**Background**
We sell indoor racing quadcopters and spares from a catalogue, to hobby pilots and club race organisers. Many own a small brushed craft whose motors, board, camera and cell outlive its airframe. They need a bare frame kit that takes those parts. We expect to sell 300 kits a year.

**Goals**
- Guard the propellers all round.
- Protect the camera, and an antenna standing 20 mm above it, when the craft lands upside down.
- Let the owner change the cell without tools, and replace any damaged piece singly with small hand tools.
- Weigh no more than 8 g as a bare kit, since every gram costs flight time.

**Constraints**
- Four motors, 6 mm across and 15 mm long, stand 73 mm apart across the diagonals. Their plain cans have no screw holes. Propellers are 40 mm across.
- The flight board has holes on a 25.5 mm square and rubber grommets 2.5 mm high when squeezed. It needs 3.5 mm of room beneath.
- The camera is 20 mm wide, 14 mm high and 7 mm thick, with a lens barrel of up to 10 mm. It looks 10 degrees up.
- The cell measures 45 × 12 × 7 mm.
- Motors, propellers, board and cell weigh up to 19 g together; the camera weighs up to 4.5 g. Hold them in a landing at ten times their weight.
- Outside limits with the board fitted: 140 × 140 mm in plan, 80 mm high.
- Nothing may break under a 20 N bump against a wall from any side, 5 N sideways on the ground contact in a skid, 3.2 N on the top when upside down, or 20 N from a hand fitting a propeller, the board or the camera.
- Making cost: about 45 dollars a kit, tooling included.
- We have a general workshop for machining, sheet work, routing and printing rigid plastics. Outside suppliers do moulding, casting, springs, coatings and fasteners.

---

**Light parts, heavy hands**

The owner's parts hardly load this frame. Ten times 19 g is 1.9 N, and ten times the camera's 4.5 g is 0.45 N. A wall or a thumb gives 20 N. So the bumps and the fitting loads set the sections, while the 8 g limit pushes every wall towards the thinnest that will print soundly. I take 0.8 mm as that wall.

The motors stand 36.5 mm from the centre on two crossed lines. I put the board's holes between the arms. On the arm lines they would lie 18.0 mm from the centre, while the blades sweep in to 36.5 − 20 = 16.5 mm at almost the height of the post tops.

**A guard that comes in to meet the frame**

A single round hoop outside all four propellers is a short guard, at about 360 mm. But it runs some 57 mm from the centre on the diagonals, where the frame has nothing to hold it, and it would span 90 mm between supports. Four closed rings are stiff, but heavy. I choose one band that follows each propeller for about 259 degrees and turns in between them. Leaving out the other 101 degrees saves 4 × 101/360 × 134 mm = 150 mm of band, about 0.9 g. The band comes close enough to the centre to stand on the frame at four junctions, and a stay holds it at each outer tip.

The band is 1 mm thick and 6 mm high. It clears the blades by 0.8 mm at its lower edge and flares to 1.4 mm at the top. Junctions and tips are hollow shells.

Polyurethane would spring back from a crash better than nylon. We print only rigid plastics, so polyurethane means a mould. At, say, 5,000 dollars for the tool, the first 300 guards carry 17 dollars each. That is over a third of the cost aim before any material, so I print the guard in PA12 and dye it orange.

**Motors without screw holes, feet that can be changed**

For the skeleton I compare a flat routed plate with a printed frame. The plate needs four motor holders and four board posts fixed to it. A PA12 print carries them in one piece, so I print it. Its ribs are 2.5 mm deep: 1.5 mm wide in the forked arms, 1.2 mm in the ring and 0.9 mm in the central cross.

A clamp screw at each motor would add mass. Instead, each can is pushed into a 5.9 mm bore. The bore is relieved towards both lugs, so that two lands grip and the collar can spring. I estimate 5 N of grip after creep, against a hover thrust of 0.0351 kg × 9.81 / 4 = 0.086 N per motor with the heaviest parts.

Feet printed with the frame would have layers across their thin legs, and one broken foot would scrap the whole frame. So each leg is a separate flat piece, routed from 2 mm PA6-GF30 sheet. It makes a loop round the motor, and a spar ties the loop to the frame's centre and to the guard's tip. Carbon laminate is some six times stiffer, but the loop has to spread for its barbs to snap in. I estimate 3 N for that in filled nylon, and laminate would multiply it.

Two seats inside the loop stop the can 11.5 mm above the floor. The can then stands 1.5 mm above its collar, which puts the propeller at the guard's mid-height. Pressing a propeller on with 20 N puts 10 N on each seat, at a lever of about 0.95 mm. Over a 2 × 1 mm section that is 9.5 / 0.33 = 29 MPa, against about 150 MPa for this material.

In a skid, 5 N at the floor bends the two prong necks 20.7 mm higher up. Each neck is 1.85 × 2 mm, so the stress is 104 / 2.5 = 42 MPa. The leg takes that well. The frame's fork ribs are worse off, as the check shows.

**Keeping the camera in and the craft off its lens**

The camera drops into an open-topped cradle, tilted 10 degrees. I could print the protecting hoop with the cradle, but its slim uprights would then have layers across them, and the camera would need another way in. A separate hoop is printed lying flat, with layers running round the ring. Its crossbar closes the pocket 0.3 mm above the camera. The crown passes about 2.7 mm over a 20 mm antenna.

The hoop's section is 1.9 × 1.8 mm. Because it leans, 3.2 N on the crown has 0.56 N across its plane. At 35.6 mm above the sockets, shared by two uprights, that gives 9.9 / 0.93 = 11 MPa with the edges rounded. With the bending in its own plane I estimate 28 MPa in all, before the lean grows under load.

**Making, wiring and mending**

All the printed pieces are powder printed, which needs no tools or supports. In return, sockets and hollows must open outwards to let the powder go. The guard lies on its upper rim, so its hollows face up. The motor bores are reamed, and the pilots in frame, guard and hoop are drilled afterwards. The legs are cut with 1 mm cutters, so their inside corners have radii of at least 0.6 mm, and then tumbled.

The only bought parts are nine 1.2 mm thread-forming screws in 1 mm pilots: four 5 mm long for the guard, three 7 mm for the cradle and two 4 mm for the hoop. The fourth post takes one of the board's own screws.

Motor leads leave through the 4.2 mm gap between the seats, follow the spar and rise through a centre window to the board. The camera's wires pass beside the waist in the cradle's back wall. The cell lies fore and aft under the frame, held by a rubber band (not in the kit) on cleats.

The legs click up into the frame first. The guard is pressed down over their stays and screwed from below. The cradle goes onto three posts, and the hoop slides into its sockets and is screwed from behind. To change a leg, the owner removes the guard screws, prises the tips' inner walls free, lifts the guard and spreads the leg's loop.

**Check against the brief**

- Size: met. 123 × 123 mm of 140 × 140, and about 71 mm high of 80 with the board fitted.
- Mass: missed. I estimate 11.6 g against 8 g; the guard alone is 3.9 g. A full guard means shorter flights, so I ask the buyer: may the kit weigh 11.6 g, plus what the changes below add? A smaller guard can't cure it: the rest alone comes to 11.6 − 3.9 = 7.7 g.
- Motors and propellers: the 73 mm spacing and the 0.8 mm blade gap are met at rest. Motor grip is to be tested.
- Board: met, with 4.2 mm beneath it against 3.5 mm.
- Camera and antenna room: met on paper. The camera has only 0.3 mm of play in each direction, so the fit is to be tested on a print. An 11.4 mm notch clears the 10 mm lens.
- Cell: met. It has 2.2 mm to the legs on each side and needs no tools.
- Landing at ten times the parts' weight: to be tested.
- Wall bump, 20 N: missed on paper. With the push shared evenly by two bands, I estimate 40 MPa in each, against 48 MPa for PA12. But a wall met slightly askew puts all 20 N on one band, not 10 N, which doubles that to about 80 MPa. Between its tips, the band touches the blades from about 3 N, and it will yield in crashes much above 1 m/s. So the band has to be thicker and stand further off, at some cost in mass; the sizes must be worked out for both. The bump test must include turning propellers. I ask the buyer whether harder crashes may bend the band for good.
- Skid, 5 N: to be tested. The leg holds. In fork ribs 1.2 mm wide I estimate 50 MPa, just over the 48 MPa of PA12. So the frame's are 1.5 mm wide, for about 50 × 1.2 / 1.5 = 40 MPa and 0.1 g more.
- Fitting by hand, 20 N: met for the propeller's seats; to be tested for the leg's barbs, which take the push if the craft is held in the hand, and for the board; missed on paper for the camera, with about 50 MPa in the cradle's inside corners. The back wall must grow towards the rear and the ledges under the camera inwards, since the hoop's screws leave no room at the sides; by how much has to be worked out, and it adds a little mass.
- Upside down, 3.2 N: missed on paper. I expect buckling at about 4.5 N. That close to it, the lean's 11 MPa grows to 11 / (1 − 3.2 / 4.5) = 38 MPa; with 17 MPa in the hoop's own plane that makes 55 MPa, against 48. The hoop must be thicker across its plane. Its new section and its sag towards the antenna are to be calculated, then tested. With the heaviest parts, ten times the craft's weight is 3.4 N.
- Guarding all round: met round the outside of the craft, at rest only. Towards the centre, about 101 degrees of each propeller stay open. Must these arcs be closed too, for about 0.9 g? That is for the buyer to say, once the room beside the board is checked: the band's rim would pass 36.5 − 20 − 1.4 − 1 = 14.1 mm from the centre, and the board's holes already lie on lines 25.5 / 2 = 12.75 mm out.
- Single replacement: each piece can be changed alone, though a leg needs the guard lifted first and the cradle needs the hoop off. The snaps' release is to be tested.
- Cost: not costed; each piece must be priced against the 45 dollars before release. Printing without moulds, the nylon guard and the plain sheet legs serve it.

The model below still has the thin cradle corners, band and hoop. No kit should be sold until they are mended, the cost is known, all the tests above are passed and the buyer has answered on mass, open arcs and harder crashes.

design.py (build123d, millimetres) builds the pieces and their assembly, and ends with product, the parts list, where each made piece names the folder of its shop programs. Its other words: bodies: what moves as one, the first standing still; joins: how the copies of a body hold; order: each copy with the way it comes from, and how far; part_of: the larger machine; carries: the load of its use; yearly: how many are made in a year; spec: the ratings, loads, sizes and flows of such a product; tools: tool points with their payload.

FILE: design.py
"""Frame kit for a 73 mm brushed micro quadcopter: skeleton frame, four legs, propeller guard, camera cradle and roll hoop.

The kit is sold without motors, propellers, flight board, camera and cell. It takes the usual ones of a ready-built ducted craft.
The board lies on top of the four posts, and lifts the cradle by the height of its grommets.
"""

from math import acos, cos, degrees, radians, sin, sqrt

from build123d import *


# The owner's parts, which the kit takes
MOTOR_DIAGONAL = 73
MOTOR_D, MOTOR_L = 6, 15  # can of a 6 x 15 coreless motor
MOTOR_PROUD = 1.5  # of the can above its collar, which puts the propeller in the middle of the guard
PROPELLER_D = 40
BOARD_SQUARE = 25.5  # hole pattern of a "whoop" flight board
CAMERA_W, CAMERA_H, CAMERA_T = 20, 14, 7  # body of the usual all-in-one camera
CAMERA_TILT = 10

ARM = MOTOR_DIAGONAL / 2
POST_AT = BOARD_SQUARE / sqrt(2)
ARMS, JUNCTIONS = (0, 90, 180, 270), (45, 135, 225, 315)
HEADING = 225  # the nose lies between two arms
DECK_Z = 25
LEAD_IN = 0.3
WALL = 0.8
PLAY = 0.3  # in a plain sintered opening

# Catches of the legs: a ramp leads each barb in, and its square back hooks over a ledge
LUG_DEPTH, LEDGE_H = 4, 0.9
CATCH, STAY_CATCH, SNAP_PLAY, RAMP_L = 0.5, 0.4, 0.2, 1.4
BARB_AT = LEDGE_H + SNAP_PLAY
SCRAPE_RIB_R = 0.3

# Screws: pan head; they form their own thread in the nylon, which also locks them
SCREW_D, SCREW_POINT, HEAD_D, HEAD_H = 1.2, 1, 2.3, 1
GUARD_SCREW_L, HOOP_SCREW_L = 5, 4
POST_SCREW_L = 7  # through a tab and one of the board's grommets, which is 2.5 high when squeezed
PILOT_D, PILOT_DEPTH = 1, 4.6
DRILL_POINT = 0.3 * PILOT_D
CLEAR_D = SCREW_D + PLAY

# Frame; z = 0 is its top face
RIB_H, SKIN = 2.5, 0.9
FORK_W, FORK_R = 1.5, 55
FORK_START, FORK_END = (38, 3.8), (20.2, 13.9)
FORK_NOTCH_R, FORK_ROOT_R, LUG_NOTCH_R = 2, 2, 0.8
PAD_CORNER, PAD_CORNER_R, PAD_END = (23.4, 18.7), 0.8, 30.8
PAD_POCKET_AT, PAD_POCKET_L, PAD_POCKET_W, PAD_POCKET_R = 23.8, 4.8, 6.4, 1.5
CLEAT_W, CLEAT_STEM, CLEAT_L = 2, 1.9, 3.4
RING_R, RING_W, RING_CORNER_R = 21, 1.2, 6
CROSS_W = 0.9
BOSS_AT, BOSS_D, BOSS_BLEND = 13, 4.5, 1.2
COLLAR_D, COLLAR_H, COLLAR_BLEND = 8.5, 4.8, 2
BORE_D = MOTOR_D - 0.1  # grips the can
RELIEF_L, RELIEF_W = 6.2, 5.7  # leaves two lands in the bore, so that the collar springs
LUG_L, LUG_W, LUG_CORNER_R = 15.5, 3.9, 0.6
POST_D, POST_H, POST_ROOT_R, POST_CHAMFER = 2.6, 4.2, 0.5, 0.15
SEAT_D, SEAT_REACH, SEAT_ROOT_W = 4, 3, 9.2
SHELF_START, SHELF_END, SHELF_BLEND = (-0.8, 1.7), (-1.8, 5.9), 2.6
GUARD_SCREW_AT = 28.6  # in the middle of each of the guard's junctions
HEAD_POCKET_D, HEAD_POCKET_DEPTH = 2.8, 1.2

# Leg; x runs out from the craft's centre, y up from the floor
LEG_T = 2
PRONG_W, PRONG_END_R = 1.5, 0.4
LOOP_W, LOOP_GAP = 11.7, 7
LOOP_STEP, LEAD_NOTCH_R, LEAD_NOTCH_DEPTH, STEP_CORNER_R = 4.6, 2.3, 1.5, 0.5
MOTOR_SEAT = DECK_Z + MOTOR_PROUD - MOTOR_L
MOTOR_SEAT_GAP, MOTOR_SEAT_T = 4.2, 1
SPAR_TOP, SPAR_H = 19.2, 2.6
INSIDE_R = 0.6  # a little over the cutter's
SPAR_BLEND = 3
HEEL_R, STAY_R = 2.5, 4.5
HEEL_PRONG_AT, STAY_AT = 13.4, 59.5
STAY_DEPTH = 3.5
LUG_LEDGE_AT, LUG_SOCKET_END = RELIEF_L / 2 + WALL, LUG_L / 2 - WALL
BEARING_PLAY = 0.05  # of a prong at the face that takes a bump
STAY_LEDGE_AT = STAY_AT - PRONG_W / 2 - BEARING_PLAY

# Guard; z = 0 is the band's lower edge. Pairs of sizes hold at the lower and the upper edge
GUARD_Z, GUARD_H = 26, 6
GUARD_R = PROPELLER_D / 2 + 0.8
GUARD_WALL, GUARD_FLARE, GUARD_EDGE_R = 1, 0.6, 0.3
TIP_AT, TIP_R = 61.1, 12
NOSE_AT, WAIST_AT = (28.4, 29.4), 41.8
FOOT_AT, FOOT_D, FOOT_WALL = 28.2, (8, 9.8), 1
JUNCTION_CORE_D, TIP_CORE_W, CORE_BOSS_D = 16, 14, 2.8
TIP_SOCKET_AT = 59.1

# Camera cradle; x forward, z = 0 is its underside. Heights of its walls run along their tilt
SIDE_TABS = (-90, 90)
TAB_D, TAB_H = 4.5, 1.2
CRADLE_Z = DECK_Z + POST_H
HOOP_AT, POCKET_FRONT = 4, 3.1
POCKET_W, POCKET_H, POCKET_T = CAMERA_W + PLAY, CAMERA_H + PLAY, CAMERA_T + PLAY  # the owner's foam tape takes up the play
FLOOR_AT, FLOOR_BAR_AT = 1.6, 5.1
FLOOR_LEDGE_W = 1.2
FRONT_H, FRONT_CORNER_R, CHEEK_L = 6.2, 0.8, 1.5
APRON_H, APRON_T = 2, 0.2
LENS_W, LENS_SILL, LENS_CORNER_R = 11.4, 3, 1.5  # clears a lens barrel of 10
BACK_H, WINDOW_AT = 13.6, 10.5
BACK_W, BACK_RAIL_W, BACK_RAIL_H, BACK_WAIST_R = 13, 19, 1, 2.8
WINDOW_W, WINDOW_H, WINDOW_PITCH = 4.4, 2.2, 5.8
BACK_T, RIM_H = 1.3, 3
BLOCK_SPAN, BLOCK_H, BLOCK_CORNER_R = 28.7, 4.6, 0.8
SOCKET_DEPTH, HOOP_SCREW_AT = 3.3, 3.1
STRUT_ROOT, STRUT_END, STRUT_ROOT_H = (7, 9.9), (18.8, 1.4), 2.8
GUSSET_ROOT, GUSSET_H = 7.3, 3
SIDE_ARM_W, SIDE_ARM_ROOT = 3.2, (0.9, 3.6)
RAMP_ROOT, RAMP_END, RAMP_W, RAMP_H = (2.2, 13.7), (0.4, 16.6), 1.6, 3.6

# Roll hoop; y = 0 at the ends of its pegs
HOOP_W, HOOP_T, HOOP_EDGE_R = 1.9, 1.8, 0.4
HOOP_SPAN, HOOP_UPRIGHT = 24, 9.3
HOOP_NECK_R, HOOP_SPLAY, HOOP_FLANK = 9, 40, 4.3
HOOP_SIDE_R, HOOP_CROWN_ANGLE = 10.2, 35
BAR_H, BAR_BLEND = 1.2, 0.8
PEG_AT = BLOCK_H - SOCKET_DEPTH
BAR_AT = FLOOR_AT + POCKET_H - PEG_AT
PEG_W, PEG_T, PEG_PLAY = 2 * SCREW_D, HOOP_SCREW_L - WALL, 0.2
PEG_SPAN, PEG_BACK = HOOP_SPAN - HOOP_W + PEG_W, HOOP_T / 2 - PEG_T

ON_EDGE = (Align.CENTER, Align.MIN)
ON_FACE = (Align.CENTER, Align.CENTER, Align.MIN)
DIAGONAL_PLANE = Plane((0, 0, 0), x_dir=(1, 1, 0), z_dir=(1, -1, 0))
# The hoop's plane: x across the craft, y up the tilted walls, z along the line of sight
CAMERA_PLANE = Plane((HOOP_AT, 0, 0), x_dir=(0, 1, 0), z_dir=(cos(radians(CAMERA_TILT)), 0, sin(radians(CAMERA_TILT))))


def polar(radius, angle):
    return Vector(radius * cos(radians(angle)), radius * sin(radians(angle)))


def nearest(corners, *points):
    """The corner that lies nearest to each point."""
    return [corners.sort_by_distance(Vector(point))[0] for point in points]


def on_all_arms(*points):
    """Each point and its mirror image, on all four arms."""
    return [Vector(x, side * y).rotate(Axis.Z, angle) for x, y in points for side in (1, -1) for angle in ARMS]


def socket(width, thickness, depth):
    """An opening for a prong that goes in along +z, with its lead-in."""
    with BuildPart() as room:
        with BuildSketch():
            Rectangle(width + 2 * LEAD_IN, thickness + 2 * LEAD_IN)
        with BuildSketch(Plane.XY.offset(LEAD_IN)):
            Rectangle(width, thickness)
        loft(ruled=True)
        extrude(faces().sort_by(Axis.Z)[-1], depth - LEAD_IN)
    return room.part


def lug_socket():
    """A leg's socket, at +x from the motor's axis. The barb hooks over the ledge, in a window toward the bore; two ribs scrape to the leg's thickness."""
    with BuildPart() as room:
        with Locations(((LUG_LEDGE_AT + LUG_SOCKET_END) / 2, 0)):
            add(socket(LUG_SOCKET_END - LUG_LEDGE_AT, LEG_T + PLAY, LUG_DEPTH))
            with Locations((0, 0, LEAD_IN)), GridLocations(0, LEG_T + 2 * SCRAPE_RIB_R, 1, 2):
                Cylinder(SCRAPE_RIB_R, LUG_DEPTH, align=ON_FACE, mode=Mode.SUBTRACT)
        with Locations((LUG_LEDGE_AT / 2, 0, LEDGE_H)):
            Box(LUG_LEDGE_AT, LEG_T + PLAY, SNAP_PLAY + RAMP_L, align=ON_FACE)
    return room.part


def arm_outline():
    """A quarter of the frame: one forked arm with half a guard pad on each side."""
    with BuildSketch() as arm:
        with BuildLine():
            Polyline(polar(PAD_END, 45), (0, 0), (FORK_START[0], 0), FORK_START)
            RadiusArc(FORK_START, FORK_END, FORK_R)
            Line(FORK_END, PAD_CORNER)
            TangentArc(polar(PAD_END, 45), PAD_CORNER, tangent=(1, -1))
        make_face()
        fillet(nearest(vertices(), FORK_END), FORK_NOTCH_R)
        fillet(nearest(vertices(), PAD_CORNER), PAD_CORNER_R)
        mirror(about=Plane.XZ)
    return arm.sketch


def collar_outline():
    with BuildSketch() as collar:
        Circle(COLLAR_D / 2)
        RectangleRounded(LUG_L, LUG_W, LUG_CORNER_R)
        fillet(nearest(vertices(), *[(x * COLLAR_D / 2, y * LUG_W / 2) for x in (1, -1) for y in (1, -1)]), COLLAR_BLEND)
    return collar.sketch


def fork_window():
    """The opening between an arm's two fork ribs, the ring rib and the collar's inner lug."""
    with BuildSketch() as window:
        Rectangle(ARM, RING_R, align=Align.MIN)
        with Locations((ARM, 0)):
            Circle(RING_R, mode=Mode.INTERSECT)
            add(collar_outline(), mode=Mode.SUBTRACT)
        with BuildLine(mode=Mode.PRIVATE):
            fork = RadiusArc(FORK_START, FORK_END, FORK_R)
        with Locations(fork.arc_center):
            Circle(FORK_R + FORK_W, mode=Mode.SUBTRACT)
        fillet(vertices().sort_by(Axis.Y)[-1], FORK_ROOT_R)
        fillet(vertices().sort_by(Axis.X)[-1], LUG_NOTCH_R)
        mirror(about=Plane.XZ)
    return window.sketch


def centre_windows():
    """The four openings inside the ring ribs, between the cross ribs."""
    with BuildSketch() as windows:
        Circle(ARM / sqrt(2))
        with PolarLocations(ARM, 4):
            Circle(RING_R + RING_W, mode=Mode.SUBTRACT)
        offset(amount=-RING_CORNER_R)
        offset(amount=RING_CORNER_R)
        with PolarLocations(BOSS_AT, 4):
            Circle(BOSS_D / 2, mode=Mode.SUBTRACT)
        Rectangle(ARM, CROSS_W, mode=Mode.SUBTRACT)
        Rectangle(CROSS_W, ARM, mode=Mode.SUBTRACT)
        fillet(nearest(vertices(), *on_all_arms((ARM - RING_R - RING_W, BOSS_D / 2), (BOSS_AT - BOSS_D / 2, CROSS_W / 2))), BOSS_BLEND)
    return windows.sketch


def board_post():
    """A stand-off for the board, on a shelf that reaches along +x to the guard pad and blends into the ring ribs.

    The board's motor sockets hang beside it. Its pilot goes right through, so that the screw also seats with no board fitted.
    """
    with BuildPart() as post:
        with BuildSketch():
            with BuildLine():
                Polyline(SHELF_START, (0, 0), (SEAT_REACH, 0), (SEAT_REACH, SEAT_ROOT_W / 2), SHELF_END)
                RadiusArc(SHELF_END, SHELF_START, SHELF_BLEND)
            make_face()
            mirror(about=Plane.XZ)
            Circle(SEAT_D / 2)
        extrude(amount=SKIN, dir=(0, 0, -1))
        with BuildSketch():
            Circle(POST_D / 2)
        extrude(amount=POST_H)
        fillet(edges().filter_by(GeomType.CIRCLE).group_by(SortBy.RADIUS)[0].sort_by(Axis.Z)[0], POST_ROOT_R)
        chamfer(edges().sort_by(Axis.Z)[-1], POST_CHAMFER)
        with BuildSketch(Plane.XZ):  # gusset
            Polygon((-POST_D / 2, -SKIN), (SEAT_REACH - SKIN, -RIB_H), (SEAT_REACH, -RIB_H), (SEAT_REACH, -SKIN), align=None)
        extrude(amount=POST_D / 2, both=True)
        with Locations((0, 0, POST_H)):
            Hole(PILOT_D / 2, POST_H + RIB_H)
    return post.part


def cleat():
    """A cleat for the rubber band that holds the owner's cell. It points along +x and lies flush with the frame's underside."""
    with BuildPart() as hook:
        for length, height in ((CLEAT_STEM, RIB_H - SKIN), (CLEAT_L, WALL)):
            with BuildSketch(Plane.XY.offset(-RIB_H)):
                SlotOverall(2 * length, CLEAT_W)
                split(bisect_by=Plane.YZ)
            extrude(amount=height)
    return hook.part


def make_frame():
    with BuildPart() as frame:
        # Web: fork ribs, ring ribs, cross ribs and the pads for the guard
        with BuildSketch():
            with PolarLocations(0, 4):
                add(arm_outline())
                add(fork_window(), mode=Mode.SUBTRACT)
            add(centre_windows(), mode=Mode.SUBTRACT)
        extrude(amount=-RIB_H)

        # Collars for 6 mm motors; a leg snaps into each pair of lugs
        with BuildSketch():
            with PolarLocations(ARM, 4):
                add(collar_outline())
        extrude(amount=-COLLAR_H)
        with PolarLocations(ARM, 4):
            CounterSinkHole(BORE_D / 2, BORE_D / 2 + LEAD_IN, counter_sink_angle=90)
            with Locations((0, 0, -COLLAR_H)), PolarLocations(0, 2):
                add(lug_socket(), mode=Mode.SUBTRACT)
        with BuildSketch():
            with PolarLocations(ARM, 4):
                SlotOverall(RELIEF_L, RELIEF_W)
        extrude(amount=-COLLAR_H, mode=Mode.SUBTRACT)

        # The legs' inner prongs pass through the bosses, with room to follow the catch's travel
        with Locations((0, 0, -RIB_H)), PolarLocations(HEEL_PRONG_AT - CATCH / 2, 4):
            add(socket(PRONG_W + 2 * SNAP_PLAY + CATCH, LEG_T + SNAP_PLAY, RIB_H), mode=Mode.SUBTRACT)

        # Posts on the flight board's 25.5 mm square; the rear one takes one of the board's own screws
        with PolarLocations(POST_AT, 4, JUNCTIONS[0]):
            add(board_post())

        # Under each pad: a pocket with a cleat, and the seat of a guard screw
        with BuildSketch(Plane.XY.offset(-RIB_H)):
            with PolarLocations(PAD_POCKET_AT, 4, JUNCTIONS[0]):
                RectangleRounded(PAD_POCKET_L, PAD_POCKET_W, PAD_POCKET_R)
        extrude(amount=RIB_H - SKIN, mode=Mode.SUBTRACT)
        with PolarLocations(PAD_POCKET_AT - PAD_POCKET_L / 2, 4, JUNCTIONS[0]):
            add(cleat())
        with Locations(Plane.YX.offset(RIB_H)), PolarLocations(GUARD_SCREW_AT, 4, JUNCTIONS[0]):
            CounterBoreHole(CLEAR_D / 2, HEAD_POCKET_D / 2, HEAD_POCKET_DEPTH, RIB_H)
    return frame.part


def prong_corners(base, width, depth, catch):
    """A barbed prong, from the back of its root over its tip to its notch. The ledge ends at x = 0, and the socket's mouth lies at y = 0."""
    return [(width, base), (width, depth), (BEARING_PLAY, depth), (BEARING_PLAY, BARB_AT + RAMP_L), (-catch, BARB_AT), (0, BARB_AT), (0, base)]


def leg_outline():
    spar_bottom, deck_bottom, collar_bottom = SPAR_TOP - SPAR_H, DECK_Z - RIB_H, DECK_Z - COLLAR_H
    heel, shoulder, stay = HEEL_PRONG_AT - PRONG_W / 2, ARM - RING_R, STAY_AT + PRONG_W / 2
    notch_bottom = BARB_AT - 2 * INSIDE_R
    lug_prong_w = LUG_SOCKET_END - LUG_LEDGE_AT - CATCH - SNAP_PLAY / 2
    with BuildSketch() as outline:
        # Spar: inside, a prong for the frame's boss and a shoulder under the ring rib; outside, a stay for the guard.
        # The stay is too wide for the boss, so that the leg goes in one way round only
        Polygon((heel, spar_bottom), (stay, spar_bottom), (stay, GUARD_Z + notch_bottom), (stay - SPAR_H, GUARD_Z + notch_bottom), (stay - SPAR_H, SPAR_TOP),
                (shoulder, SPAR_TOP), (shoulder, deck_bottom), (heel + PRONG_W, deck_bottom), (heel + PRONG_W, DECK_Z), (heel, DECK_Z), align=None)
        fillet(nearest(vertices(), (stay, spar_bottom)), STAY_R + SPAR_H)
        fillet(nearest(vertices(), (stay - SPAR_H, SPAR_TOP)), STAY_R)
        fillet(nearest(vertices(), (heel, spar_bottom)), HEEL_R + SPAR_H)
        fillet(nearest(vertices(), (shoulder, SPAR_TOP)), HEEL_R)
        fillet(nearest(vertices(), (heel + PRONG_W, deck_bottom)), INSIDE_R)
        fillet(nearest(vertices(), (heel, DECK_Z), (heel + PRONG_W, DECK_Z)), PRONG_END_R)

        # Loop foot round the motor, with a notch for its leads
        with Locations((ARM, LOOP_W / 2)):
            Circle(LOOP_W / 2)
            Rectangle(LOOP_W, SPAR_TOP - LOOP_W / 2, align=ON_EDGE)
        with Locations((ARM, SPAR_TOP)):
            Rectangle(2 * (LUG_LEDGE_AT + lug_prong_w), collar_bottom + notch_bottom - SPAR_TOP, align=ON_EDGE)
        with Locations((ARM, LOOP_STEP)):
            Rectangle(LOOP_GAP, SPAR_TOP, align=ON_EDGE, mode=Mode.SUBTRACT)
        with Locations((ARM, LOOP_STEP - LEAD_NOTCH_DEPTH + LEAD_NOTCH_R)):
            Circle(LEAD_NOTCH_R, mode=Mode.SUBTRACT)
        for side in (1, -1):
            gap, seat = ARM + side * LOOP_GAP / 2, ARM + side * MOTOR_SEAT_GAP / 2
            fillet(nearest(vertices(), (gap, LOOP_STEP)), INSIDE_R)
            fillet(nearest(vertices(), (ARM + side * LEAD_NOTCH_R, LOOP_STEP)), STEP_CORNER_R)
            fillet(nearest(vertices(), (ARM + side * LOOP_W / 2, spar_bottom)), SPAR_BLEND)

            # The motor's can stands on a seat at each side, which sets the propeller's height
            Polygon(*[(seat, MOTOR_SEAT - MOTOR_SEAT_T), (gap, MOTOR_SEAT - MOTOR_SEAT_T), (gap, MOTOR_SEAT), (seat, MOTOR_SEAT)][::side], align=None)
            fillet(nearest(vertices(), (gap, MOTOR_SEAT), (gap, MOTOR_SEAT - MOTOR_SEAT_T)), INSIDE_R)

        # Barbed prongs for the collar's two lugs and the guard's tip. The loop's sides are the springs of the first two: their barbs
        # face the motor, so that a bump or a squeeze drives them deeper, and they let go when the loop is spread
        prongs = [(side, ARM + side * LUG_LEDGE_AT, collar_bottom, lug_prong_w, LUG_DEPTH, CATCH) for side in (1, -1)]
        prongs.append((1, STAY_LEDGE_AT, GUARD_Z, stay - STAY_LEDGE_AT, STAY_DEPTH, STAY_CATCH))
        for side, ledge, mouth, width, depth, catch in prongs:
            corners = [(ledge + side * x, mouth + y) for x, y in prong_corners(notch_bottom, width, depth, catch)]
            Polygon(*corners[::side], align=None)
            with Locations((ledge, mouth + BARB_AT - INSIDE_R)):
                Circle(INSIDE_R, mode=Mode.SUBTRACT)
            fillet(nearest(vertices(), *corners[1:3]), PRONG_END_R)
            fillet(nearest(vertices(), corners[3]), INSIDE_R)
        fillet(nearest(vertices(), *[(ARM + side * (LUG_LEDGE_AT + lug_prong_w), SPAR_TOP) for side in (1, -1)]), INSIDE_R)
    return outline.sketch


def make_leg():
    with BuildPart() as leg:
        extrude(leg_outline(), LEG_T, dir=(0, 0, 1))
    return leg.part


def guard_outline(height, inside, inset=0):
    """The guard's outer or inner outline at a height, or one that is inset into its wall. Between two lobes lies a waist outside and a nose inside."""
    share = height / GUARD_H
    flare = share * GUARD_FLARE + (inset if inside else -inset)
    motor, radius = Vector(ARM, 0), GUARD_R + flare + (0 if inside else GUARD_WALL)
    blend_at = NOSE_AT[0] + share * (NOSE_AT[1] - NOSE_AT[0]) if inside else WAIST_AT
    reach = polar(blend_at, 45) - motor
    touch = motor + reach.normalized() * radius
    with BuildSketch() as outline:
        with BuildLine(mode=Mode.PRIVATE) as quarter:
            if inside:
                ThreePointArc((ARM + radius, 0), (ARM, radius), touch)
            else:
                angle = degrees(acos((GUARD_R + GUARD_WALL - TIP_R) / (TIP_AT - TIP_R - ARM)))
                tip = TangentArc((TIP_AT + flare, 0), Vector(TIP_AT - TIP_R, 0) + polar(TIP_R + flare, angle), tangent=(0, 1))
                flank = Line(tip @ 1, motor + polar(radius, angle))
                ThreePointArc(flank @ 1, (ARM, radius), touch)
            mirror(about=DIAGONAL_PLANE)
            ThreePointArc(touch, polar(blend_at - reach.length + radius, 45), (touch.Y, touch.X))
        make_face([edge.rotate(Axis.Z, angle) for angle in ARMS for edge in quarter.edges()])
    return outline.sketch


def guard_core(limit):
    """The room between the guard's walls, within a limit. It is open at the bottom."""
    with BuildPart() as core:
        for height in (0, GUARD_H - WALL):
            with BuildSketch(Plane.XY.offset(height)):
                add(limit)
                add(guard_outline(height, inside=False, inset=WALL), mode=Mode.INTERSECT)
                add(guard_outline(height, inside=True, inset=WALL), mode=Mode.SUBTRACT)
        loft(ruled=True)
    return core.part


def junction_core():
    """It leaves a screw boss, and a rib from the nose to the waist."""
    foot_h, screw_at = GUARD_Z - DECK_Z, polar(GUARD_SCREW_AT, JUNCTIONS[0])
    with BuildSketch() as limit:
        with Locations(screw_at):
            Circle(JUNCTION_CORE_D / 2)
    with BuildPart() as core:
        add(guard_core(limit.sketch))
        with Locations(polar(FOOT_AT, JUNCTIONS[0]) - Vector(0, 0, foot_h)):
            Cone(*[d / 2 - FOOT_WALL for d in FOOT_D], foot_h, align=ON_FACE)
        with BuildSketch(Plane.XY.offset(-foot_h)):
            with Locations(screw_at):
                Circle(CORE_BOSS_D / 2)
                Rectangle(JUNCTION_CORE_D, WALL, rotation=JUNCTIONS[0])
        extrude(amount=foot_h + GUARD_H, mode=Mode.SUBTRACT)
    return core.part


def tip_core():
    """It leaves a socket for the stay on the outer wall. The inner wall is free to spring, and carries the ledge for the stay's barb; prised away, it lets go."""
    socket_t = LEG_T + SNAP_PLAY
    with BuildSketch() as limit:
        with Locations((STAY_AT, 0)):
            Rectangle(TIP_R, TIP_CORE_W)
    with BuildPart() as core:
        add(guard_core(limit.sketch))
        with Locations((TIP_SOCKET_AT, 0)):
            Box(TIP_R, socket_t + 2 * WALL, GUARD_H, align=(Align.MIN, Align.CENTER, Align.MIN), mode=Mode.SUBTRACT)
        with Locations((STAY_LEDGE_AT, 0)):
            Box(PRONG_W, LEG_T, LEDGE_H, align=(Align.MAX, Align.CENTER, Align.MIN), mode=Mode.SUBTRACT)
        with Locations((STAY_AT, 0)):
            add(socket(PRONG_W + 2 * BEARING_PLAY, socket_t, STAY_DEPTH))
    return core.part


def make_guard():
    foot_h = GUARD_Z - DECK_Z
    with BuildPart() as guard:
        # Flared band round four 40 mm propellers
        for inside, mode in ((False, Mode.ADD), (True, Mode.SUBTRACT)):
            for height in (0, GUARD_H):
                with BuildSketch(Plane.XY.offset(height)):
                    add(guard_outline(height, inside))
            loft(ruled=True, mode=mode)
        fillet(faces().sort_by(Axis.Z)[-1].edges(), GUARD_EDGE_R)

        # Each junction stands on the frame with a foot
        with Locations((0, 0, -foot_h)), PolarLocations(FOOT_AT, 4, JUNCTIONS[0]):
            Cone(*[d / 2 for d in FOOT_D], foot_h, align=ON_FACE)

        # Junctions and tips are hollow shells
        with PolarLocations(0, 4):
            add(junction_core(), mode=Mode.SUBTRACT)
            add(tip_core(), mode=Mode.SUBTRACT)
        with Locations(Plane.YX.offset(foot_h)), PolarLocations(GUARD_SCREW_AT, 4, JUNCTIONS[0]):
            Hole(PILOT_D / 2, PILOT_DEPTH)
    return guard.part


def tapered_rib(root, end, root_h, end_h, thickness):
    """An upright rib that tapers from one point to another."""
    run = end - root
    with BuildPart() as rib:
        with BuildSketch(Plane(root, x_dir=run, z_dir=run.cross(Vector(0, 0, 1)))):
            Polygon((0, 0), (run.length, 0), (run.length, end_h), (0, root_h), align=None)
        extrude(amount=thickness / 2, both=True)
    return rib.part


def make_camera_cradle():
    half = POCKET_W / 2 + WALL
    back, underside, socket_t = POCKET_FRONT - POCKET_T, FLOOR_AT - WALL, PEG_T + PEG_PLAY
    side_plane = Plane(CAMERA_PLANE.origin, x_dir=CAMERA_PLANE.z_dir, z_dir=(0, -1, 0))
    mouth_plane = Plane(CAMERA_PLANE.origin, x_dir=(0, 1, 0), z_dir=-CAMERA_PLANE.y_dir).offset(-BLOCK_H)
    with BuildPart() as cradle:
        # Blocks for the hoop's sockets
        with BuildSketch(mouth_plane):
            with Locations((0, PEG_BACK - WALL)):
                RectangleRounded(BLOCK_SPAN, socket_t + 2 * WALL, BLOCK_CORNER_R, align=ON_EDGE)
            Rectangle(POCKET_W, POCKET_W, mode=Mode.SUBTRACT)
        extrude(amount=SOCKET_DEPTH + WALL)

        # Front wall, with a notch for the lens
        with BuildSketch(CAMERA_PLANE.offset(POCKET_FRONT)):
            with Locations((0, -WALL)):
                Rectangle(2 * half, FRONT_H + WALL, align=ON_EDGE)
            with Locations((0, LENS_SILL)):
                RectangleRounded(LENS_W, FRONT_H, LENS_CORNER_R, align=ON_EDGE, mode=Mode.SUBTRACT)
            fillet(nearest(vertices(), (-LENS_W / 2, FRONT_H), (LENS_W / 2, FRONT_H)), FRONT_CORNER_R)
        extrude(amount=WALL)
        with BuildSketch(CAMERA_PLANE.offset(POCKET_FRONT + WALL)):
            with Locations((0, -WALL)):
                Rectangle(POCKET_W, APRON_H + WALL, align=ON_EDGE)
        extrude(amount=APRON_T)

        # Back wall, waisted for the camera's leads, with two windows for its buttons
        with BuildSketch(CAMERA_PLANE.offset(back)):
            with Locations((0, underside)):
                Rectangle(2 * half, RIM_H - underside, align=ON_EDGE)
                Rectangle(BACK_RAIL_W, BACK_H - underside, align=ON_EDGE)
            with Locations((0, RIM_H)), GridLocations(BACK_W + half, 0, 2, 1):
                RectangleRounded(half, BACK_H - BACK_RAIL_H - RIM_H, BACK_WAIST_R, align=ON_EDGE, mode=Mode.SUBTRACT)
            with Locations((0, WINDOW_AT)), GridLocations(WINDOW_PITCH, 0, 2, 1):
                RectangleRounded(WINDOW_W, WINDOW_H, WALL, mode=Mode.SUBTRACT)
        extrude(amount=-BACK_T)

        # Cheeks
        with BuildSketch(side_plane.offset(POCKET_W / 2), side_plane.offset(-half)):
            Polygon((back, underside), (POCKET_FRONT, -WALL), (POCKET_FRONT, FRONT_H), (POCKET_FRONT - CHEEK_L, FRONT_H),
                    (POCKET_FRONT - CHEEK_L, RIM_H), (back, RIM_H), align=None)
            fillet(nearest(vertices(), (POCKET_FRONT - CHEEK_L, FRONT_H)), FRONT_CORNER_R)
        extrude(amount=WALL)
        corners = [CAMERA_PLANE.from_local_coords((side * half, FRONT_H / 2, POCKET_FRONT + WALL)) for side in (1, -1)]
        fillet(nearest(edges(), *corners), FRONT_CORNER_R - APRON_T)

        # The camera stands on a ledge at each cheek; two bars tie the walls together
        with BuildSketch(side_plane.offset(POCKET_W / 2 - FLOOR_LEDGE_W), side_plane.offset(-POCKET_W / 2)):
            Polygon((back, underside), (POCKET_FRONT, -WALL), (POCKET_FRONT, FLOOR_AT), (back, FLOOR_AT), align=None)
        extrude(amount=FLOOR_LEDGE_W)
        with BuildSketch(side_plane.offset(FLOOR_BAR_AT), side_plane.offset(-FLOOR_BAR_AT)):
            with Locations((back, underside)):
                Rectangle(POCKET_T, WALL, align=Align.MIN)
        extrude(amount=WALL / 2, both=True)

        # Arms to the side posts, each stiffened by a ramp
        with BuildSketch():
            rear, front = SIDE_ARM_ROOT
            Polygon((front, BLOCK_SPAN / 2 - WALL), (SIDE_ARM_W / 2, POST_AT - WALL), (-SIDE_ARM_W / 2, POST_AT - WALL), (rear, BLOCK_SPAN / 2 - WALL), align=None)
            mirror(about=Plane.XZ)
        extrude(amount=TAB_H, dir=(0, 0, 1))
        for side in (1, -1):
            add(tapered_rib(*[Vector(x, side * y) for x, y in (RAMP_ROOT, RAMP_END)], RAMP_H, TAB_H, RAMP_W))

        # Two struts and a gusset to the nose post
        for side in (1, -1):
            add(tapered_rib(*[Vector(x, side * y) for x, y in (STRUT_ROOT, STRUT_END)], STRUT_ROOT_H, WALL, WALL))
        add(tapered_rib(Vector(GUSSET_ROOT, 0), Vector(POST_AT - POST_D / 2, 0), GUSSET_H, WALL, WALL))
        split(bisect_by=Plane.XY)

        # The camera's room
        with BuildSketch(CAMERA_PLANE.offset(POCKET_FRONT)):
            with Locations((0, FLOOR_AT)):
                Rectangle(POCKET_W, POCKET_H, align=ON_EDGE)
        extrude(amount=-POCKET_T, mode=Mode.SUBTRACT)

        # Three tabs are screwed to the nose post and the side posts, through the grommets once a board is fitted
        with Locations(*[polar(POST_AT, angle) for angle in (0, *SIDE_TABS)]):
            Cylinder(TAB_D / 2, TAB_H, align=ON_FACE)
            Hole(CLEAR_D / 2, RAMP_H)

        # Sockets for the hoop; a screw draws each peg against the rear wall
        with Locations(mouth_plane), Locations((0, PEG_BACK + socket_t / 2)), GridLocations(PEG_SPAN, 0, 2, 1):
            add(socket(PEG_W + PEG_PLAY, socket_t, SOCKET_DEPTH), mode=Mode.SUBTRACT)
        with Locations(CAMERA_PLANE), Locations((0, HOOP_SCREW_AT, PEG_BACK)), GridLocations(PEG_SPAN, 0, 2, 1):
            Hole(CLEAR_D / 2, WALL)
    return cradle.part


def make_roll_hoop():
    with BuildPart() as hoop:
        with BuildSketch():
            with BuildLine():
                upright = Line((HOOP_SPAN / 2, 0), (HOOP_SPAN / 2, HOOP_UPRIGHT))
                neck = JernArc(upright @ 1, upright % 1, HOOP_NECK_R, -HOOP_SPLAY)
                flank = PolarLine(neck @ 1, HOOP_FLANK, 90 - HOOP_SPLAY)
                side = JernArc(flank @ 1, flank % 1, HOOP_SIDE_R, HOOP_SPLAY + 90 - HOOP_CROWN_ANGLE)
                mirror(about=Plane.YZ)
                TangentArc(side @ 1, (-(side @ 1).X, (side @ 1).Y), tangent=side % 1)
            trace(line_width=HOOP_W)

            # The bar shuts the camera in from above
            bar_half = HOOP_SPAN / 2 + HOOP_NECK_R - sqrt(HOOP_NECK_R**2 - (BAR_AT + BAR_H / 2 - HOOP_UPRIGHT) ** 2)
            with Locations((0, BAR_AT)):
                Rectangle(2 * bar_half, BAR_H, align=ON_EDGE)
            fillet(vertices().filter_by(lambda corner: min(abs(corner.Y - BAR_AT), abs(corner.Y - BAR_AT - BAR_H)) < 0.001), BAR_BLEND)
        extrude(amount=HOOP_T / 2, both=True)
        fillet(edges().filter_by(lambda edge: abs(edge.center().Z) > HOOP_T / 3 and edge.center().Y > LEAD_IN), HOOP_EDGE_R)

        # Each peg is a boss for a screw from behind
        with BuildSketch(Plane.XY.offset(PEG_BACK)):
            with GridLocations(PEG_SPAN, 0, 2, 1):
                Rectangle(PEG_W, SOCKET_DEPTH, align=ON_EDGE)
        extrude(amount=PEG_T)
        chamfer(edges().group_by(Axis.Y)[0], LEAD_IN)
        with Locations((0, HOOP_SCREW_AT - PEG_AT, HOOP_T / 2)), GridLocations(PEG_SPAN, 0, 2, 1):
            Hole(PILOT_D / 2, PEG_T)
    return hoop.part


def make_screw(length):
    with BuildPart() as screw:
        with BuildSketch(Plane.XZ):
            Polygon((0, -length), (SCREW_D / 10, -length), (SCREW_D / 2, SCREW_POINT - length), (SCREW_D / 2, 0),
                    (HEAD_D / 2, 0), (HEAD_D / 2, HEAD_H), (0, HEAD_H), align=None)
            fillet(nearest(vertices(), (HEAD_D / 2, HEAD_H)), HEAD_H / 2)
        revolve(axis=Axis.Z)
        with BuildSketch(Plane.XY.offset(HEAD_H)):
            Rectangle(SCREW_D, SCREW_D / 4)
            Rectangle(SCREW_D / 4, SCREW_D)
        extrude(amount=-HEAD_H / 2, mode=Mode.SUBTRACT)
    return screw.part


if __name__ == "__main__":
    leg = make_leg()
    guard_screw, post_screw, hoop_screw = (make_screw(length) for length in (GUARD_SCREW_L, POST_SCREW_L, HOOP_SCREW_L))
    on_posts = Pos(0, 0, CRADLE_Z) * Rot(0, 0, HEADING)
    under_pad = Pos(GUARD_SCREW_AT, 0, DECK_Z - RIB_H + HEAD_POCKET_DEPTH) * Rot(180, 0, 0)
    behind_blocks = on_posts * CAMERA_PLANE.location * Pos(0, HOOP_SCREW_AT, PEG_BACK - WALL) * Rot(180, 0, 0)
    assembly = Compound(children=[
        Pos(0, 0, DECK_Z) * make_frame(),  # Frame-1
        *[Rot(0, 0, angle) * Rot(90, 0, 0) * Pos(0, 0, -LEG_T / 2) * leg for angle in ARMS],  # Leg
        Pos(0, 0, GUARD_Z) * make_guard(),  # Guard-1
        on_posts * make_camera_cradle(),  # Camera cradle-1
        on_posts * CAMERA_PLANE.location * Pos(0, PEG_AT, 0) * make_roll_hoop(),  # Roll hoop-1
        *[Rot(0, 0, angle) * under_pad * guard_screw for angle in JUNCTIONS],  # Screw
        on_posts * Pos(POST_AT, 0, TAB_H) * post_screw,  # Nose screw-1
        *[on_posts * Rot(0, 0, angle) * Pos(POST_AT, 0, TAB_H) * post_screw for angle in SIDE_TABS],  # Side screw
        *[behind_blocks * Pos(side * PEG_SPAN / 2, 0, 0) * hoop_screw for side in (1, -1)],  # Hoop screw
    ])

legs = [f"Leg-{n}" for n in range(1, len(ARMS) + 1)]
guard_screws = [f"Screw-{n}" for n in range(1, len(JUNCTIONS) + 1)]
in_cradle = Pos(0, 0, CRADLE_Z) * Rot(0, 0, HEADING) * CAMERA_PLANE.location
camera_centre = (in_cradle * Pos(0, FLOOR_AT + CAMERA_H / 2, POCKET_FRONT - POCKET_T / 2)).position
back_wall_top = (in_cradle * Pos(0, BACK_H, POCKET_FRONT - POCKET_T - BACK_T / 2)).position
band_flank = Vector(ARM, 0, GUARD_Z + GUARD_H / 2) + polar(GUARD_R + GUARD_WALL + GUARD_FLARE / 2, JUNCTIONS[0])
rear_post_top = polar(POST_AT, HEADING - 180) + Vector(0, 0, DECK_Z + POST_H)

product = {
    "name": "73 mm micro quadcopter frame kit",
    "yearly": 300,
    "part_of": "brushed micro quadcopter",
    "pieces": {
        "Frame": {"folder": "frame", "material": "PA12", "finish": "black plastic"},
        "Leg": {"folder": "leg", "material": "PA6-GF30", "finish": "#1f211e plastic"},
        "Guard": {"folder": "guard", "material": "PA12", "finish": "#ff634c plastic"},
        "Camera cradle": {"folder": "camera_cradle", "material": "PA12", "finish": "black plastic"},
        "Roll hoop": {"folder": "roll_hoop", "material": "PA12", "finish": "black plastic"},
        "Screw": {"bought": f"TAPPING {SCREW_D}x{GUARD_SCREW_L}"},
        "Nose screw": {"bought": f"TAPPING {SCREW_D}x{POST_SCREW_L}"},
        "Side screw": {"bought": f"TAPPING {SCREW_D}x{POST_SCREW_L}", "finish": "blackened steel"},
        "Hoop screw": {"bought": f"TAPPING {SCREW_D}x{HOOP_SCREW_L}", "finish": "blackened steel"},
    },
    # The kit has no joints, drives or cables. The four rotor axes come with the owner's motors: upright, through the collars' bores.
    "bodies": {"frame": ["Frame-1"]},
    "joins": [[leg, holder, "snap"] for holder in ("Frame-1", "Guard-1") for leg in legs],
    "tools": [{"on": "Camera cradle-1", "at": list(camera_centre), "payload_kg": 0.0045}],
    "carries": [
        {"on": ["Frame-1"], "newtons": 1.9},  # motors, propellers, board and cell, up to 19 g, landing with ten times their weight
        {"on": ["Camera cradle-1"], "newtons": 0.45},  # the camera, up to 4.5 g, likewise
    ],
    "spec": {
        "grams": 11.6,
        "size": [2 * (TIP_AT + GUARD_FLARE), 2 * (TIP_AT + GUARD_FLARE), None],
        "mates": [["Frame-1", f"holes {BOARD_SQUARE}"]],
        "loads": [
            {"on": "Guard-1", "newtons": 20, "way": [-1, 0, 0], "at": [TIP_AT, 0, GUARD_Z + GUARD_H / 2]},  # a bump on a tip
            {"on": "Guard-1", "newtons": 10, "way": list(polar(-1, JUNCTIONS[0])), "at": list(band_flank)},  # the same bump between two tips, shared by two bands
            {"on": "Leg-1", "newtons": 5, "way": [0, 1, 0], "at": [ARM, 0, 0]},  # a foot catches in a skid at 1 m/s
            {"on": "Leg-1", "newtons": 20, "way": [0, 0, -1], "at": [ARM + MOTOR_D / 2, 0, MOTOR_SEAT]},  # a propeller is pressed on
            {"on": "Frame-1", "newtons": 20, "way": [0, 0, -1], "at": list(rear_post_top)},  # a finger seats the board
            {"on": "Camera cradle-1", "newtons": 20, "way": [0, 0, -1], "at": list(back_wall_top)},  # a finger seats the camera
            {"on": "Roll hoop-1", "newtons": 3.2, "way": [0, 0, -1]},  # the craft lands on its back with ten times its weight
        ],
    },
    "order": [
        {"put": ["Frame-1"]},
        {"put": legs, "from": [0, 0, -1], "travel": 15},
        {"put": ["Guard-1"], "from": [0, 0, 1], "travel": 15},
        {"put": guard_screws, "from": [0, 0, -1], "travel": 30},
        {"put": ["Camera cradle-1"], "from": [0, 0, 1], "travel": 15},
        {"put": ["Nose screw-1", "Side screw-1", "Side screw-2"], "from": [0, 0, 1], "travel": 15},
        {"put": ["Roll hoop-1"], "from": list(CAMERA_PLANE.y_dir.rotate(Axis.Z, HEADING)), "travel": 15},
        {"put": ["Hoop screw-1", "Hoop screw-2"], "from": list(-CAMERA_PLANE.z_dir.rotate(Axis.Z, HEADING)), "travel": 8},
    ],
}
